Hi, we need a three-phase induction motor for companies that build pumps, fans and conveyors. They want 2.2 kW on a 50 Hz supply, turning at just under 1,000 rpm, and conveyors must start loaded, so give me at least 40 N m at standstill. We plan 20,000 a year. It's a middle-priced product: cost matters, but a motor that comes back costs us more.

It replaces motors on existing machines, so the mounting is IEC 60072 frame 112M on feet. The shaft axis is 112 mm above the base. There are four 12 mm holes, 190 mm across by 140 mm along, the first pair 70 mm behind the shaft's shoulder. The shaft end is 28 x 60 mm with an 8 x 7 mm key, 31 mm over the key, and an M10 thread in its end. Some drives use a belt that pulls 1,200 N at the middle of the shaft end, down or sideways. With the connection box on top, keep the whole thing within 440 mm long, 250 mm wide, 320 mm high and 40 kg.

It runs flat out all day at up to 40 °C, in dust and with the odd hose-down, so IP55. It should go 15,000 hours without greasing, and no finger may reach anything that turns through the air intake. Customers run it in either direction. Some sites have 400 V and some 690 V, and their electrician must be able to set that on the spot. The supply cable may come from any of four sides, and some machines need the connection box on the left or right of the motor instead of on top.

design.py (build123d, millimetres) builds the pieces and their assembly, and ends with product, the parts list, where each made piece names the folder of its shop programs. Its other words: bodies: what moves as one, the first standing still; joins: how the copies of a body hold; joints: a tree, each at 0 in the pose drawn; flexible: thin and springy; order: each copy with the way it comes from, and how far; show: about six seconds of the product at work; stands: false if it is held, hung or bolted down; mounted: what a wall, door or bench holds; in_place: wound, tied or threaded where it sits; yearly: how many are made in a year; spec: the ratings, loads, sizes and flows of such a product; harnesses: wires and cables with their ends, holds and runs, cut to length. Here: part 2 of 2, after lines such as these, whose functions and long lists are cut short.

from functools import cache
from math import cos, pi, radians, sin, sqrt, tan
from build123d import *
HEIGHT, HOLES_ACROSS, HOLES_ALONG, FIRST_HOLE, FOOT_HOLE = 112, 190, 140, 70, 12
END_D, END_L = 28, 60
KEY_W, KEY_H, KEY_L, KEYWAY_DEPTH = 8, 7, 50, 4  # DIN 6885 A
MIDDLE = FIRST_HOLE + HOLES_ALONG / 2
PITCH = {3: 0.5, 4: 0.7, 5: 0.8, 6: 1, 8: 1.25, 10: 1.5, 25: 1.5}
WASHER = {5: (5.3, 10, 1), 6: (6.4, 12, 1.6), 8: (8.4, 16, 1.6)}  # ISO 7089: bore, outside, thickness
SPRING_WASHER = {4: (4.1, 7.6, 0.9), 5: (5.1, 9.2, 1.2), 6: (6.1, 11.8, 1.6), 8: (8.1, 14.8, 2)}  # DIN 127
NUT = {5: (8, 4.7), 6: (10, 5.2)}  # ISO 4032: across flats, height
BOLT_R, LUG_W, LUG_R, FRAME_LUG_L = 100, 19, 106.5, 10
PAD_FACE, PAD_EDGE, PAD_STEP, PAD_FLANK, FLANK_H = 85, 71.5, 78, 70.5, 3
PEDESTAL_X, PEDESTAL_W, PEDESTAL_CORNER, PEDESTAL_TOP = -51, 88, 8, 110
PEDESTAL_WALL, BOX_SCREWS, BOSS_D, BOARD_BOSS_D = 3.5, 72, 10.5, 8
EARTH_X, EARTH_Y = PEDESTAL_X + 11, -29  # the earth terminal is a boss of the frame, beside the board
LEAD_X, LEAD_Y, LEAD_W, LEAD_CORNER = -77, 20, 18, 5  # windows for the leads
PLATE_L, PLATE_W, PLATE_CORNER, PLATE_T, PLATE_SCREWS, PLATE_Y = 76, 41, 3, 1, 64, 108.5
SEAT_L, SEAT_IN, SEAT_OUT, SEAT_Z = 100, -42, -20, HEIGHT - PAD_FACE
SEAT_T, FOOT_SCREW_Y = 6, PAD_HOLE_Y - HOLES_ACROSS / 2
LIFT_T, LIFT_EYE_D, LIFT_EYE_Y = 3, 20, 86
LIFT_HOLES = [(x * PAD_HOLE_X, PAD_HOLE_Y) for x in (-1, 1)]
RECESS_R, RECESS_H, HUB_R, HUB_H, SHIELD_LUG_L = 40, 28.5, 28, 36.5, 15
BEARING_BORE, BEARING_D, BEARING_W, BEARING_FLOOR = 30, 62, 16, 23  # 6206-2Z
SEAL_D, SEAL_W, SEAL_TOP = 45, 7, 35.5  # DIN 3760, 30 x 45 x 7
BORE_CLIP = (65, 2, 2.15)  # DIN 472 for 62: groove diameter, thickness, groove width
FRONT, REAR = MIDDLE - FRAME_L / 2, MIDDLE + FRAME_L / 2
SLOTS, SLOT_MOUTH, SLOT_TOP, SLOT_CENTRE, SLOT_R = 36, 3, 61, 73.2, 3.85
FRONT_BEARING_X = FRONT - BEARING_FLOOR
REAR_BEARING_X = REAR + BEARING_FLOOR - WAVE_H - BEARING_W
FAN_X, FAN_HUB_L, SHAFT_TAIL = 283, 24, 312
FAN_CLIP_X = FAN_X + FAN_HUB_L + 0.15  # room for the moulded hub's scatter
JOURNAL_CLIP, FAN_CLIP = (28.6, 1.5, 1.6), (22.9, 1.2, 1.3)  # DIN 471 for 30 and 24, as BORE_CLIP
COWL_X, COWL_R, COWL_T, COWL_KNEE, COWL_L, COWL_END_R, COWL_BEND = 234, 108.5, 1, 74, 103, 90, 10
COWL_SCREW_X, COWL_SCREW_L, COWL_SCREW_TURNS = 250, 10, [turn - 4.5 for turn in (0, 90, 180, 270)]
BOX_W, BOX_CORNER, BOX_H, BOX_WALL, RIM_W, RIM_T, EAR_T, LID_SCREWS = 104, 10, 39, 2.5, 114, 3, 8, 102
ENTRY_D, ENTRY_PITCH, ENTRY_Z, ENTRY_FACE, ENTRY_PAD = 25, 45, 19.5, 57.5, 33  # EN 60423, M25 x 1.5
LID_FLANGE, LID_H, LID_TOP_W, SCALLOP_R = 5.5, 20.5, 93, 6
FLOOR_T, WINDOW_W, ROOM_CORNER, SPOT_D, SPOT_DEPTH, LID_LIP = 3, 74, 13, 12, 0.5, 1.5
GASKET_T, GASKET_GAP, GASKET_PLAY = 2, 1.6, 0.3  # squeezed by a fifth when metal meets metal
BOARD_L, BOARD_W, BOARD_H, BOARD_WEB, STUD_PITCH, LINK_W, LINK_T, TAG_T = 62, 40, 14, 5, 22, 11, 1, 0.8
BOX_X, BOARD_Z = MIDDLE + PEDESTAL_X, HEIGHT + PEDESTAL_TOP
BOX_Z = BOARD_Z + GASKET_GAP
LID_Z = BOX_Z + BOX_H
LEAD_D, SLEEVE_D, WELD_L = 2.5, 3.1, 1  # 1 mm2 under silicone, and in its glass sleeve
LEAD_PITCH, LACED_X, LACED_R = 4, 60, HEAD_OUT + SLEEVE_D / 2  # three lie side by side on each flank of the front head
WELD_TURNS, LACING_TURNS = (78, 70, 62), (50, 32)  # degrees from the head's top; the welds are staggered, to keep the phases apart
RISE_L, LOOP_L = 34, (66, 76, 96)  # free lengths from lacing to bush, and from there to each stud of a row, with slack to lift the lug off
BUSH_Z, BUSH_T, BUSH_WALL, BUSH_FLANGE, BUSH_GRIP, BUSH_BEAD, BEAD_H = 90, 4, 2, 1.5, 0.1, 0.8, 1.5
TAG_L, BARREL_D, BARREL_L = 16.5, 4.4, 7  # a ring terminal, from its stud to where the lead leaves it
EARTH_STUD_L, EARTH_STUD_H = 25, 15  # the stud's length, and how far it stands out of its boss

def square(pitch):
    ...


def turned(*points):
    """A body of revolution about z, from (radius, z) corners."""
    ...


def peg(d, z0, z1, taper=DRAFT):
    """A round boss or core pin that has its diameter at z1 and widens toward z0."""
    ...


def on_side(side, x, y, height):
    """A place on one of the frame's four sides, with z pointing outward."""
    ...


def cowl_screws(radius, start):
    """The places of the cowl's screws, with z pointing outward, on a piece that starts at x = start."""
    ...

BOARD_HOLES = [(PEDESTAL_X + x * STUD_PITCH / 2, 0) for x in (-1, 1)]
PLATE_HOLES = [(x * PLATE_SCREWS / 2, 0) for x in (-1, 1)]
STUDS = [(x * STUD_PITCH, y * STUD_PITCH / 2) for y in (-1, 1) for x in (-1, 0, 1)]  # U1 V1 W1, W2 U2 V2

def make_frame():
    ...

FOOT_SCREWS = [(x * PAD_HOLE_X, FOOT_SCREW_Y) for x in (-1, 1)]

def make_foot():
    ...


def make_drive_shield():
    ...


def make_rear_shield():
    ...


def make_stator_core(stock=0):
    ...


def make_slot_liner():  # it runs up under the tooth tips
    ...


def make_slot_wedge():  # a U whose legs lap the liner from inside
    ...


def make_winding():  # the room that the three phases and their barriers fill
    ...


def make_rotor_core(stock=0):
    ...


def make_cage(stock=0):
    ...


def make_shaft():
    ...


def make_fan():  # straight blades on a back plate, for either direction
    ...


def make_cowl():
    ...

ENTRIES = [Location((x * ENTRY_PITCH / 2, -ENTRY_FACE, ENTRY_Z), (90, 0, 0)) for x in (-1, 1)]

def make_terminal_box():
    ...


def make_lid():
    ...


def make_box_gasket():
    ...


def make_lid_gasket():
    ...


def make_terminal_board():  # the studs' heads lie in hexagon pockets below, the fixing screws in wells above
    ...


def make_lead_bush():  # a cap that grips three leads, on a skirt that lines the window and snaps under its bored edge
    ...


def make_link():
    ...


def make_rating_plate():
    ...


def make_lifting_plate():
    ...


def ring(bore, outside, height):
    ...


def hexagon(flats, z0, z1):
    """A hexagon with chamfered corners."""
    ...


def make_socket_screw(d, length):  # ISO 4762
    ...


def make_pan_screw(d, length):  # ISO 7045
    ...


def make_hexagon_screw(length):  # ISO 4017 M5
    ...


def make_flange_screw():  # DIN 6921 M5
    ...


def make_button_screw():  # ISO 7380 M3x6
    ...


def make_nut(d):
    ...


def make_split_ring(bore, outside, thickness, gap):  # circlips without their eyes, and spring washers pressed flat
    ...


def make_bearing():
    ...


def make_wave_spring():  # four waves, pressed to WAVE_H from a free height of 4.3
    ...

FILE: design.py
def make_seal():  # with the press allowance of DIN 3760 on its rubber outside
    r, lip = SEAL_D / 2 + 0.1, BEARING_BORE / 2
    return turned((r, 0), (r, SEAL_W, 0.5), (r - 2.5, SEAL_W), (r - 3, SEAL_W - 1), (lip + 2.5, SEAL_W - 1), (lip + 2, SEAL_W), (lip + 0.5, SEAL_W), (lip + 1, 4),
                  (lip - 0.3, 2), (lip + 1, 0.5), (lip + 2.5, 0.5), (lip + 2.5, 4), (r - 2, 4), (r - 2, 0))


def make_key():
    with BuildPart() as key:
        with BuildSketch():
            SlotOverall(KEY_L, KEY_W)
        extrude(amount=KEY_H)
        chamfer(key.edges().group_by(Axis.Z)[-1], 0.3)
    return key.part


def make_gland():  # with its cap nut, sealing sleeve and dust disc
    with BuildPart() as gland:
        add(turned((0, -9), (ENTRY_D / 2, -9), (ENTRY_D / 2, 10), (14.8, 10), (14.8, 33, 6), (8.5, 33), (8, 31), (0, 31)))
        add(hexagon(32, 0, 5))
        add(hexagon(30, 9, 24), rotation=(0, 0, 15))
        add(peg(17, -9, 29, 0), mode=Mode.SUBTRACT)
    return gland.part


def make_plug():
    with BuildPart() as plug:
        add(turned((0, -9), (ENTRY_D / 2, -9), (ENTRY_D / 2, 0), (15, 0), (15, 2.5, 1), (5, 4, 20), (0, 4)))
        with Locations((0, 0, 4)):
            Box(2, 12, 5, rotation=(0, 0, 8), mode=Mode.SUBTRACT)
    return plug.part


def make_ring_tag():  # crimped on a lead
    with BuildPart() as tag:
        with BuildSketch():
            Circle(5)
            Rectangle(4, 12, align=(Align.CENTER, Align.MIN))
            Circle(WASHER[5][0] / 2, mode=Mode.SUBTRACT)
        extrude(amount=TAG_T)
        with Locations((0, TAG_L - BARREL_L / 2, BARREL_D / 2)):
            Cylinder(BARREL_D / 2, BARREL_L, rotation=(90, 0, 0))
    return tag.part


def along(x, way=1):
    """A place on the shaft's axis, with z along +x or -x and y up."""
    return Location(Plane((x, 0, HEIGHT), (0, way, 0), (way, 0, 0)))


def around(radius, z, turn=0, count=4):
    return [Rot(0, 0, turn + k * 360 / count) * Pos(radius, 0, z) for k in range(count)]


ON_FRAME, ON_BOX, ON_BOARD = Pos(MIDDLE, 0, HEIGHT), Pos(BOX_X, 0, BOX_Z), Pos(BOX_X, 0, BOARD_Z)
DRIVE_END, FAN_END, FLIP = along(FRONT, -1), along(REAR), Rot(180, 0, 0)
FEET = [Location((MIDDLE, y * HOLES_ACROSS / 2, 0), (0, 0, turn)) for y, turn in ((-1, 180), (1, 0))]
FOOT_SEATS = [foot * Pos(x, y, SEAT_Z - SEAT_T) * FLIP for foot in FEET for x, y in FOOT_SCREWS]
LIFT_PLACES = [ON_FRAME * on_side(side, 0, 0, PAD_FACE) * Rot(0, 0, turn) for side, turn in (("near", 0), ("far", 180))]
LIFT_SEATS = [place * Pos(x, y, LIFT_T) for place in LIFT_PLACES for x, y in LIFT_HOLES]
LUG_SEATS = [end * place for end in (DRIVE_END, FAN_END) for place in around(BOLT_R, SHIELD_LUG_L, 90)]
COWL_SEATS = [FAN_END * place for place in cowl_screws(COWL_R, REAR)[:3]]
STUD_SEATS = [ON_BOARD * Location((x, y, BOARD_H), (0, 0, 180 * (y < 0))) for x, y in STUDS]
EARTH_SEAT, PLATE_SEAT = ON_FRAME * Pos(EARTH_X, EARTH_Y, PEDESTAL_TOP), ON_FRAME * on_side("near", 0, 0, PLATE_Y)
BUSH_SEATS = [ON_FRAME * Location((LEAD_X, y, BUSH_Z), (0, 0, 180 * (y < 0))) for y in (-LEAD_Y, LEAD_Y)]
BOX_SEATS = [ON_BOX * Pos(x, y, FLOOR_T - SPOT_DEPTH) for x, y in square(BOX_SCREWS)]
BOARD_SEATS = [Pos(MIDDLE + x, y, BOARD_Z + BOARD_WEB + 3) for x, y in BOARD_HOLES]
LID_SEATS = [Pos(BOX_X + x, y, LID_Z + LID_FLANGE) for x, y in square(LID_SCREWS)]
# On a stud: a washer and a nut fix it; lead, link and supply lug lie on that nut, under washer, spring washer and top nut
TAG_Z = WASHER[5][2] + NUT[5][1]
LINK_Z = TAG_Z + TAG_T
ON_LINK, ON_WASHER, ON_SPRING = Pos(0, 0, LINK_Z + LINK_T), Pos(0, 0, WASHER[5][2]), Pos(0, 0, SPRING_WASHER[5][2])
ON_EARTH_NUT = EARTH_SEAT * Pos(0, 0, TAG_Z)  # the earth stud is fixed likewise, and its nut lifts the earth wire's lug over the box's floor
SQUEEZE = (GASKET_T - GASKET_GAP) / 2

if __name__ == "__main__":
    foot, liner, wedge, link, seal, tag = make_foot(), make_slot_liner(), make_slot_wedge(), make_link(), make_seal(), make_ring_tag()
    bush, (inner_ring, outer_ring) = make_lead_bush(), make_bearing()
    lifting_plate, lifting_screw = make_lifting_plate(), make_socket_screw(8, 20)
    shield_screw, foot_screw, cowl_screw, stud = make_socket_screw(6, 35), make_socket_screw(8, 22), make_flange_screw(), make_hexagon_screw(25)
    lid_screw, box_screw, board_screw, plate_screw = make_pan_screw(5, 16), make_pan_screw(5, 20), make_pan_screw(4, 16), make_button_screw()
    washer5, washer6, washer8, nut5, nut6 = ring(*WASHER[5]), ring(*WASHER[6]), ring(*WASHER[8]), make_nut(5), make_nut(6)
    spring4, spring5, spring6, spring8 = (make_split_ring(*sizes, d / 10) for d, sizes in SPRING_WASHER.items())
    assembly = Compound(children=[
        ON_FRAME * make_frame(),  # Frame-1
        *[place * foot for place in FEET],  # Foot
        *[place * washer8 for place in FOOT_SEATS],  # Foot washer
        *[place * Pos(0, 0, WASHER[8][2]) * spring8 for place in FOOT_SEATS],  # Foot spring washer
        *[place * Pos(0, 0, WASHER[8][2] + SPRING_WASHER[8][2]) * foot_screw for place in FOOT_SEATS],  # Foot screw
        *[place * lifting_plate for place in LIFT_PLACES],  # Lifting plate
        *[place * washer8 for place in LIFT_SEATS],  # Lifting washer
        *[place * Pos(0, 0, WASHER[8][2]) * spring8 for place in LIFT_SEATS],  # Lifting spring washer
        *[place * Pos(0, 0, WASHER[8][2] + SPRING_WASHER[8][2]) * lifting_screw for place in LIFT_SEATS],  # Lifting screw
        along(MIDDLE) * make_stator_core(),  # Stator core-1
        *[along(MIDDLE) * place * liner for place in around(0, 0, count=SLOTS)],  # Slot liner
        *[along(MIDDLE) * place * wedge for place in around(0, 0, count=SLOTS)],  # Slot wedge
        along(MIDDLE) * make_winding(),  # Winding-1
        *[place * bush for place in BUSH_SEATS],  # Lead bush
        along(0) * make_shaft(),  # Shaft-1
        Pos(-END_L / 2, 0, HEIGHT + END_D / 2 - KEYWAY_DEPTH) * make_key(),  # Key-1
        along(MIDDLE) * make_rotor_core(),  # Rotor core-1
        along(MIDDLE) * make_cage(),  # Cage-1
        *[along(x) * inner_ring for x in (FRONT_BEARING_X, REAR_BEARING_X)],  # Bearing inner ring
        *[along(x) * outer_ring for x in (FRONT_BEARING_X, REAR_BEARING_X)],  # Bearing outer ring
        along(FRONT_BEARING_X + BEARING_W) * make_split_ring(55.5, *BORE_CLIP[:2], 12),  # Bore circlip-1
        along(FRONT_BEARING_X, -1) * make_split_ring(JOURNAL_CLIP[0], 35.6, JOURNAL_CLIP[1], 4),  # Bearing circlip-1
        along(REAR_BEARING_X + BEARING_W) * make_wave_spring(),  # Wave spring-1
        DRIVE_END * make_drive_shield(),  # Drive shield-1
        FAN_END * make_rear_shield(),  # Rear shield-1
        *[end * Pos(0, 0, SEAL_TOP - SEAL_W) * seal for end in (DRIVE_END, FAN_END)],  # Shaft seal
        *[place * washer6 for place in LUG_SEATS],  # Shield washer
        *[place * Pos(0, 0, WASHER[6][2]) * spring6 for place in LUG_SEATS],  # Shield spring washer
        *[place * Pos(0, 0, WASHER[6][2] + SPRING_WASHER[6][2]) * shield_screw for place in LUG_SEATS],  # Shield screw
        *[place * Location((0, 0, -SHIELD_LUG_L - FRAME_LUG_L), (180, 0, 0)) * nut6 for place in LUG_SEATS[1:]],  # Shield nut
        along(FAN_X) * make_fan(),  # Fan-1
        along(FAN_CLIP_X) * make_split_ring(FAN_CLIP[0], 29, FAN_CLIP[1], 3),  # Fan circlip-1
        along(COWL_X) * make_cowl(),  # Cowl-1
        *[place * cowl_screw for place in COWL_SEATS],  # Cowl screw
        Pos(BOX_X, 0, BOARD_Z - SQUEEZE) * make_box_gasket(),  # Box gasket-1
        ON_BOX * make_terminal_box(),  # Terminal box-1
        *[place * spring5 for place in BOX_SEATS],  # Box spring washer
        *[place * ON_SPRING * box_screw for place in BOX_SEATS],  # Box screw
        ON_BOARD * make_terminal_board(),  # Terminal board-1
        *[place * spring4 for place in BOARD_SEATS],  # Board spring washer
        *[place * Pos(0, 0, SPRING_WASHER[4][2]) * board_screw for place in BOARD_SEATS],  # Board screw
        *[place * Pos(0, 0, -BOARD_WEB) * FLIP * stud for place in STUD_SEATS],  # Terminal stud
        *[place * Pos(0, 0, TAG_Z) * tag for place in STUD_SEATS],  # Ring terminal
        *[place * seat * nut5 for seat in (ON_WASHER, ON_LINK * ON_WASHER * ON_SPRING) for place in STUD_SEATS],  # Terminal nut
        *[ON_BOARD * Pos(x, 0, BOARD_H + LINK_Z) * link for x, _ in STUDS[:3]],  # Link
        *[place * seat * washer5 for seat in (Pos(), ON_LINK) for place in STUD_SEATS],  # Terminal washer
        *[place * ON_LINK * ON_WASHER * spring5 for place in STUD_SEATS],  # Terminal spring washer
        EARTH_SEAT * Pos(0, 0, EARTH_STUD_H) * peg(5, 0, -EARTH_STUD_L, 0),  # Earth stud-1
        *[place * washer5 for place in (EARTH_SEAT, ON_EARTH_NUT)],  # Earth washer
        ON_EARTH_NUT * ON_WASHER * spring5,  # Earth spring washer-1
        *[place * ON_WASHER * nut5 for place in (EARTH_SEAT, ON_EARTH_NUT * ON_SPRING)],  # Earth nut
        ON_BOX * ENTRIES[0] * make_plug(),  # Blanking plug-1
        ON_BOX * ENTRIES[1] * make_gland(),  # Cable gland-1
        ON_BOX * Pos(0, 0, BOX_H - SQUEEZE) * make_lid_gasket(),  # Lid gasket-1
        Pos(BOX_X, 0, LID_Z) * make_lid(),  # Lid-1
        *[place * spring5 for place in LID_SEATS],  # Lid spring washer
        *[place * ON_SPRING * lid_screw for place in LID_SEATS],  # Lid screw
        PLATE_SEAT * make_rating_plate(),  # Rating plate-1
        *[PLATE_SEAT * Pos(x, y, PLATE_T) * plate_screw for x, y in PLATE_HOLES],  # Plate screw
    ])


def copies(name, first, last=None):
    """Name-1 to Name-first, or Name-first to Name-last."""
    return [f"{name}-{k}" for k in (range(first, last + 1) if last else range(1, first + 1))]


def put(names, way, travel):
    return {"put": names if isinstance(names, list) else [names], "from": list(way), "travel": travel}


def on_head(x, side, turn):
    """Where a sleeved lead lies on the front head, so many degrees from its top, and the way that it runs there."""
    a = radians(turn)
    return [x, side * LACED_R * sin(a), HEIGHT + LACED_R * cos(a)], [0, -side * cos(a), sin(a)]


MARKS, PHASE_COLOURS = ("U1", "V1", "W1", "W2", "U2", "V2"), {"U": "red", "V": "black", "W": "white"}  # IEC 60034-8, in the order of the studs


def stator_leads():
    """Six leads of class H, 1 kV, 3.1 A each. A glass sleeve covers the weld to the coil's end, and is laced to the head before varnishing."""
    ends, holds, runs, wires = {}, {}, [], []
    for n, (mark, (x, y)) in enumerate(zip(MARKS, STUDS)):
        row, k = divmod(n, 3)
        side, bush, tag = 2 * row - 1, f"Lead bush-{row + 1}", f"Ring terminal-{n + 1}"
        head_x, hole_x, stud_x = LACED_X + (k - 1) * LEAD_PITCH, MIDDLE + LEAD_X + (k - 1) * LEAD_PITCH, BOX_X + x
        weld, first, last, grip = (f"{mark} {place}" for place in ("weld", "lace 1", "lace 2", "bush"))
        at, way = on_head(head_x, side, WELD_TURNS[k])
        ends[weld] = {"on": "Winding-1", "by": "weld", "at": at, "out": way}
        for name, turn in zip((first, last), LACING_TURNS):
            at, way = on_head(head_x, side, turn)
            holds[name] = {"by": "tape", "on": "Winding-1", "at": at, "along": way}
        holds[grip] = {"by": bush, "after": bush, "at": [hole_x, side * LEAD_Y, HEIGHT + BUSH_Z], "along": list(UP)}
        # The lug is crimped on once the lead is through its bush
        ends[mark] = {"on": f"Terminal stud-{n + 1}", "drawn": tag, "by": "ring M5", "after": tag, "fitted_in_place": True, "keyed": f"marker sleeve {mark}",
                      "at": [stud_x, y + side * TAG_L, BOARD_Z + BOARD_H + TAG_Z + BARREL_D / 2], "out": [0, side, 0]}
        to_first, to_last = (round(LACED_R * radians(a - b)) for a, b in ((WELD_TURNS[k], LACING_TURNS[0]), LACING_TURNS))
        under_board, beside_board = [(hole_x + 2 * stud_x) / 3, side * 15, BOARD_Z - 9], [stud_x, side * 26, BOARD_Z + 3]
        runs += [{"via": [weld, to_first - WELD_L, first, to_last, last], "cover": "white sleeve"}, [last, RISE_L, grip, LOOP_L[k], under_board, beside_board, mark]]
        wires.append([mark, f"{weld}.1", f"{mark}.1", f"1 mm2 silicone {PHASE_COLOURS[mark[0]]}", 3.1])
    return {"name": "Stator leads", "after": "Winding-1", "ends": ends, "holds": holds, "runs": runs, "wires": wires}


BLUE = "#12489e paint"
UP, DOWN, AHEAD, BEHIND, NEAR, FAR = (0, 0, 1), (0, 0, -1), (-1, 0, 0), (1, 0, 0), (0, -1, 0), (0, 1, 0)
BEARING = {"bought": "ball bearing 6206-2Z C3", "material": "bearing steel 100Cr6", "finish": "steel"}
ENTRY_THREAD = [{"male": True, "d": ENTRY_D, "pitch": PITCH[ENTRY_D], "from": [0, 0, 0], "to": [0, 0, -9]}]

product = {
    "name": "Three-phase induction motor, frame 112M, 6 poles, 2.2 kW",
    "yearly": 20000,
    "pieces": {
        "Frame": {"folder": "frame", "material": "aluminium A380", "finish": BLUE},
        "Foot": {"folder": "foot", "material": "aluminium A380", "finish": BLUE},
        "Drive shield": {"folder": "drive_shield", "material": "cast iron", "finish": BLUE},
        "Rear shield": {"folder": "rear_shield", "material": "cast iron", "finish": BLUE},
        "Stator core": {"folder": "stator_core", "material": "electrical steel M400-50A", "finish": "steel"},
        "Slot liner": {"folder": "slot_liner", "material": "polyester film", "finish": "white plastic"},
        "Slot wedge": {"folder": "slot_wedge", "material": "PET", "finish": "white plastic"},
        "Winding": {"folder": "winding", "material": "copper winding", "finish": "copper"},
        "Shaft": {"folder": "shaft", "material": "steel C45", "finish": "steel"},
        "Rotor core": {"folder": "rotor_core", "material": "electrical steel M400-50A", "finish": "steel"},
        "Cage": {"folder": "cage", "material": "aluminium A380", "finish": "aluminium"},
        "Fan": {"folder": "fan", "material": "PP-GF30", "finish": "white plastic"},
        "Cowl": {"folder": "cowl", "material": "steel DC01", "finish": BLUE},
        "Terminal box": {"folder": "terminal_box", "material": "aluminium A380", "finish": BLUE},
        "Lid": {"folder": "lid", "material": "aluminium A380", "finish": BLUE},
        "Box gasket": {"folder": "box_gasket", "material": "rubber NBR", "finish": "black rubber"},
        "Lid gasket": {"folder": "lid_gasket", "material": "rubber NBR", "finish": "black rubber"},
        "Lead bush": {"folder": "lead_bush", "material": "silicone", "finish": "black rubber"},
        "Terminal board": {"folder": "terminal_board", "material": "BMC", "finish": "grey plastic"},
        "Link": {"folder": "link", "material": "brass C260", "finish": "brass"},
        "Rating plate": {"folder": "rating_plate", "material": "aluminium 5052-H32", "finish": "aluminium"},
        "Lifting plate": {"folder": "lifting_plate", "material": "steel DC01", "finish": BLUE},
        "Bearing inner ring": BEARING, "Bearing outer ring": BEARING,
        "Key": {"bought": "parallel key DIN 6885 A 8x7x50", "material": "steel C45", "finish": "steel"},
        "Bore circlip": {"bought": "circlip DIN 472 62x2", "material": "spring steel", "finish": "blackened steel", "flexible": True},
        "Bearing circlip": {"bought": "circlip DIN 471 30x1.5", "material": "spring steel", "finish": "blackened steel", "flexible": True},
        "Fan circlip": {"bought": "circlip DIN 471 24x1.2", "material": "spring steel", "finish": "blackened steel", "flexible": True},
        "Wave spring": {"bought": "wave spring washer 52x61x0.6 for bearing preload, 180 N", "material": "spring steel", "finish": "blackened steel", "flexible": True},
        "Shaft seal": {"bought": "radial shaft seal DIN 3760 30x45x7", "material": "rubber NBR", "finish": "black rubber"},
        # Gland and plug come with sealing rings under their flanges, which are not drawn
        "Cable gland": {"bought": "cable gland M25x1.5 IP68", "material": "PA6", "finish": "black plastic", "threads": ENTRY_THREAD},
        "Blanking plug": {"bought": "blanking plug M25x1.5 IP68", "material": "PA6", "finish": "black plastic", "threads": ENTRY_THREAD},
        "Ring terminal": {"bought": "crimp ring terminal M5 1.5 mm2", "material": "copper", "finish": "tin"},
        "Foot screw": {"bought": "ISO4762 M8x22"},
        "Foot washer": {"bought": "ISO7089 M8"},
        "Lifting screw": {"bought": "ISO4762 M8x20"},
        "Lifting washer": {"bought": "ISO7089 M8"},
        **{f"{place} spring washer": {"bought": f"spring washer DIN 127 M{d}", "material": "spring steel", "finish": "zinc steel"}
           for place, d in (("Foot", 8), ("Lifting", 8), ("Box", 5), ("Lid", 5), ("Earth", 5), ("Terminal", 5), ("Board", 4))},
        "Shield screw": {"bought": "ISO4762 M6x35", "finish": BLUE},
        "Shield washer": {"bought": "ISO7089 M6", "finish": BLUE},
        "Shield spring washer": {"bought": "spring washer DIN 127 M6", "material": "spring steel", "finish": BLUE},
        "Shield nut": {"bought": "ISO4032 M6", "finish": BLUE},
        "Cowl screw": {"bought": "serrated flange screw DIN 6921 M5x10", "material": "bolt steel 23MnB4", "finish": "zinc steel",
                       "threads": [{"male": True, "d": 5, "pitch": PITCH[5], "from": [0, 0, 0], "to": [0, 0, -COWL_SCREW_L]}]},
        "Box screw": {"bought": "ISO7045 M5x20"},
        "Lid screw": {"bought": "ISO7045 M5x16"},
        "Board screw": {"bought": "ISO7045 M4x16"},
        "Plate screw": {"bought": "ISO7380 M3x6", "finish": "zinc steel"},
        "Earth stud": {"bought": "ROD M5x25", "finish": "zinc steel"},
        "Earth nut": {"bought": "ISO4032 M5"},
        "Earth washer": {"bought": "ISO7089 M5"},
        "Terminal stud": {"bought": "ISO4017 M5x25", "material": "brass", "finish": "brass"},
        "Terminal nut": {"bought": "ISO4032 M5", "material": "brass", "finish": "brass"},
        "Terminal washer": {"bought": "ISO7089 M5", "material": "brass", "finish": "brass"},
    },
    "bodies": {"frame": ["Frame-1"],
               "rotor": ["Shaft-1", "Key-1", "Rotor core-1", "Cage-1", *copies("Bearing inner ring", 2), "Bearing circlip-1", "Fan-1", "Fan circlip-1"]},
    "joins": [
        ["Stator core-1", "Frame-1", "press"], ["Rotor core-1", "Shaft-1", "press"],  # frame and rotor core are shrunk on at 180 and 250 C, against a shoulder
        ["Key-1", "Shaft-1", "press"], ["Cage-1", "Rotor core-1", "overmould"], ["Fan-1", "Shaft-1", "press"],
        *[[name, "Shaft-1", "press"] for name in copies("Bearing inner ring", 2)],
        ["Bore circlip-1", "Drive shield-1", "snap"], ["Bearing circlip-1", "Shaft-1", "snap"], ["Fan circlip-1", "Shaft-1", "snap"],
        ["Shaft seal-1", "Drive shield-1", "press"], ["Shaft seal-2", "Rear shield-1", "press"],
        *[[name, "Frame-1", "snap"] for name in copies("Lead bush", 2)],
        *[[name, "Winding-1", "glue"] for name in copies("Slot liner", SLOTS) + copies("Slot wedge", SLOTS)],
        *[[name, "Stator core-1", "glue"] for name in copies("Slot liner", SLOTS)],
    ],
    "joints": [{"name": "shaft", "type": "hinge", "on": "frame", "moves": "rotor", "at": [MIDDLE, 0, HEIGHT], "axis": [1, 0, 0]}],
    "harnesses": [stator_leads()],
    "order": [
        {"put": ["Frame-1"]},
        {"group": "stator", "steps": [
            {"put": ["Stator core-1"]}, put(copies("Slot liner", SLOTS), BEHIND, 145),
            # The coils are wound on a former, and one stroke draws them in together with their wedges
            put(copies("Slot wedge", SLOTS), BEHIND, 145), {"put": ["Winding-1"], "in_place": "wound"}]},
        put("@stator", AHEAD, 210),  # the leads lie folded in its bore until the frame has cooled, and are then drawn up through the windows
        put(copies("Lead bush", 2), UP, 30),
        put(copies("Foot", 2), DOWN, 40), put(copies("Foot washer", 4), DOWN, 30), put(copies("Foot spring washer", 4), DOWN, 30), put(copies("Foot screw", 4), DOWN, 45),
        put("Lifting plate-1", NEAR, 20), put("Lifting plate-2", FAR, 20),
        *[put(copies(name, *span), way, 30) for span, way in (((1, 2), NEAR), ((3, 4), FAR)) for name in ("Lifting washer", "Lifting spring washer", "Lifting screw")],
        {"group": "rotor", "steps": [
            {"put": ["Rotor core-1"]}, put("Cage-1", BEHIND, 160),
            put("Shaft-1", BEHIND, 300),  # the core's outside is now ground between the shaft's centres, and the rotor balanced
            put(["Bearing inner ring-2", "Bearing outer ring-2"], BEHIND, 80),
            {"group": "drive end", "steps": [
                {"put": ["Drive shield-1"]}, put(["Bearing inner ring-1", "Bearing outer ring-1"], BEHIND, 40), put("Bore circlip-1", BEHIND, 20)]},
            put("@drive end", AHEAD, 110), put("Bearing circlip-1", AHEAD, 85), put("Shaft seal-1", AHEAD, 80)]},
        put("@rotor", AHEAD, 300),
        put("Wave spring-1", BEHIND, 60), put("Rear shield-1", BEHIND, 85), put("Shaft seal-2", BEHIND, 50),
        *[put(name, Plane(seat).x_dir, 20) for name, seat in zip(copies("Shield nut", 7), LUG_SEATS[1:])],
        *[put(copies(name, *span), way, 45) for span, way in (((1, 4), AHEAD), ((5, 8), BEHIND)) for name in ("Shield washer", "Shield spring washer", "Shield screw")],
        put("Fan-1", BEHIND, 40), put("Fan circlip-1", BEHIND, 20), put("Cowl-1", BEHIND, 110),
        *[put(name, Plane(seat).z_dir, 20) for name, seat in zip(copies("Cowl screw", 3), COWL_SEATS)],
        *[put(name, UP, 20) for name in ("Earth stud-1", "Earth washer-1", "Earth nut-1", "Earth washer-2", "Earth spring washer-1", "Earth nut-2")],
        put("Box gasket-1", UP, 20), put("Terminal box-1", UP, 30), put(copies("Box spring washer", 4), UP, 50), put(copies("Box screw", 4), UP, 65),
        {"group": "board", "steps": [
            {"put": ["Terminal board-1"]}, put(copies("Terminal stud", 6), DOWN, 40), put(copies("Terminal washer", 6), UP, 25), put(copies("Terminal nut", 6), UP, 25)]},
        put("@board", UP, 50), put(copies("Board spring washer", 2), UP, 50), put(copies("Board screw", 2), UP, 60),
        put(copies("Ring terminal", 6), UP, 30), put(copies("Link", 3), UP, 30), put(copies("Terminal washer", 7, 12), UP, 30),
        put(copies("Terminal spring washer", 6), UP, 30), put(copies("Terminal nut", 7, 12), UP, 30), put(["Blanking plug-1", "Cable gland-1"], NEAR, 20),
        put("Lid gasket-1", UP, 20), put("Lid-1", UP, 20), put(copies("Lid spring washer", 4), UP, 20), put(copies("Lid screw", 4), UP, 30),
        put("Rating plate-1", NEAR, 20), put(copies("Plate screw", 2), NEAR, 20), put("Key-1", UP, 20),
    ],
    "show": [{"move": {"shaft": 180}, "seconds": 1.5}, {"move": {"shaft": 1800}, "seconds": 4.5, "steady": True}],
    "stands": False, "mounted": copies("Foot", 2),
    "spec": {
        "volts": 400, "watts": 2200, "ip": 55, "size": [397, 227, 283], "grams": 35300,
        "mates": [["Foot-1", "IEC 112M feet", [MIDDLE, 0, 0], list(DOWN)], ["Shaft-1", "keyed shaft 28", [-END_L, 0, HEIGHT], list(AHEAD)]],
        "loads": [{"joint": "shaft", "newton_metres": 22},
                  *[{"on": "Shaft-1", "newtons": 1200, "way": list(way), "at": [-END_L / 2, 0, HEIGHT]} for way in (DOWN, NEAR)]],  # a belt's pull
    },
}
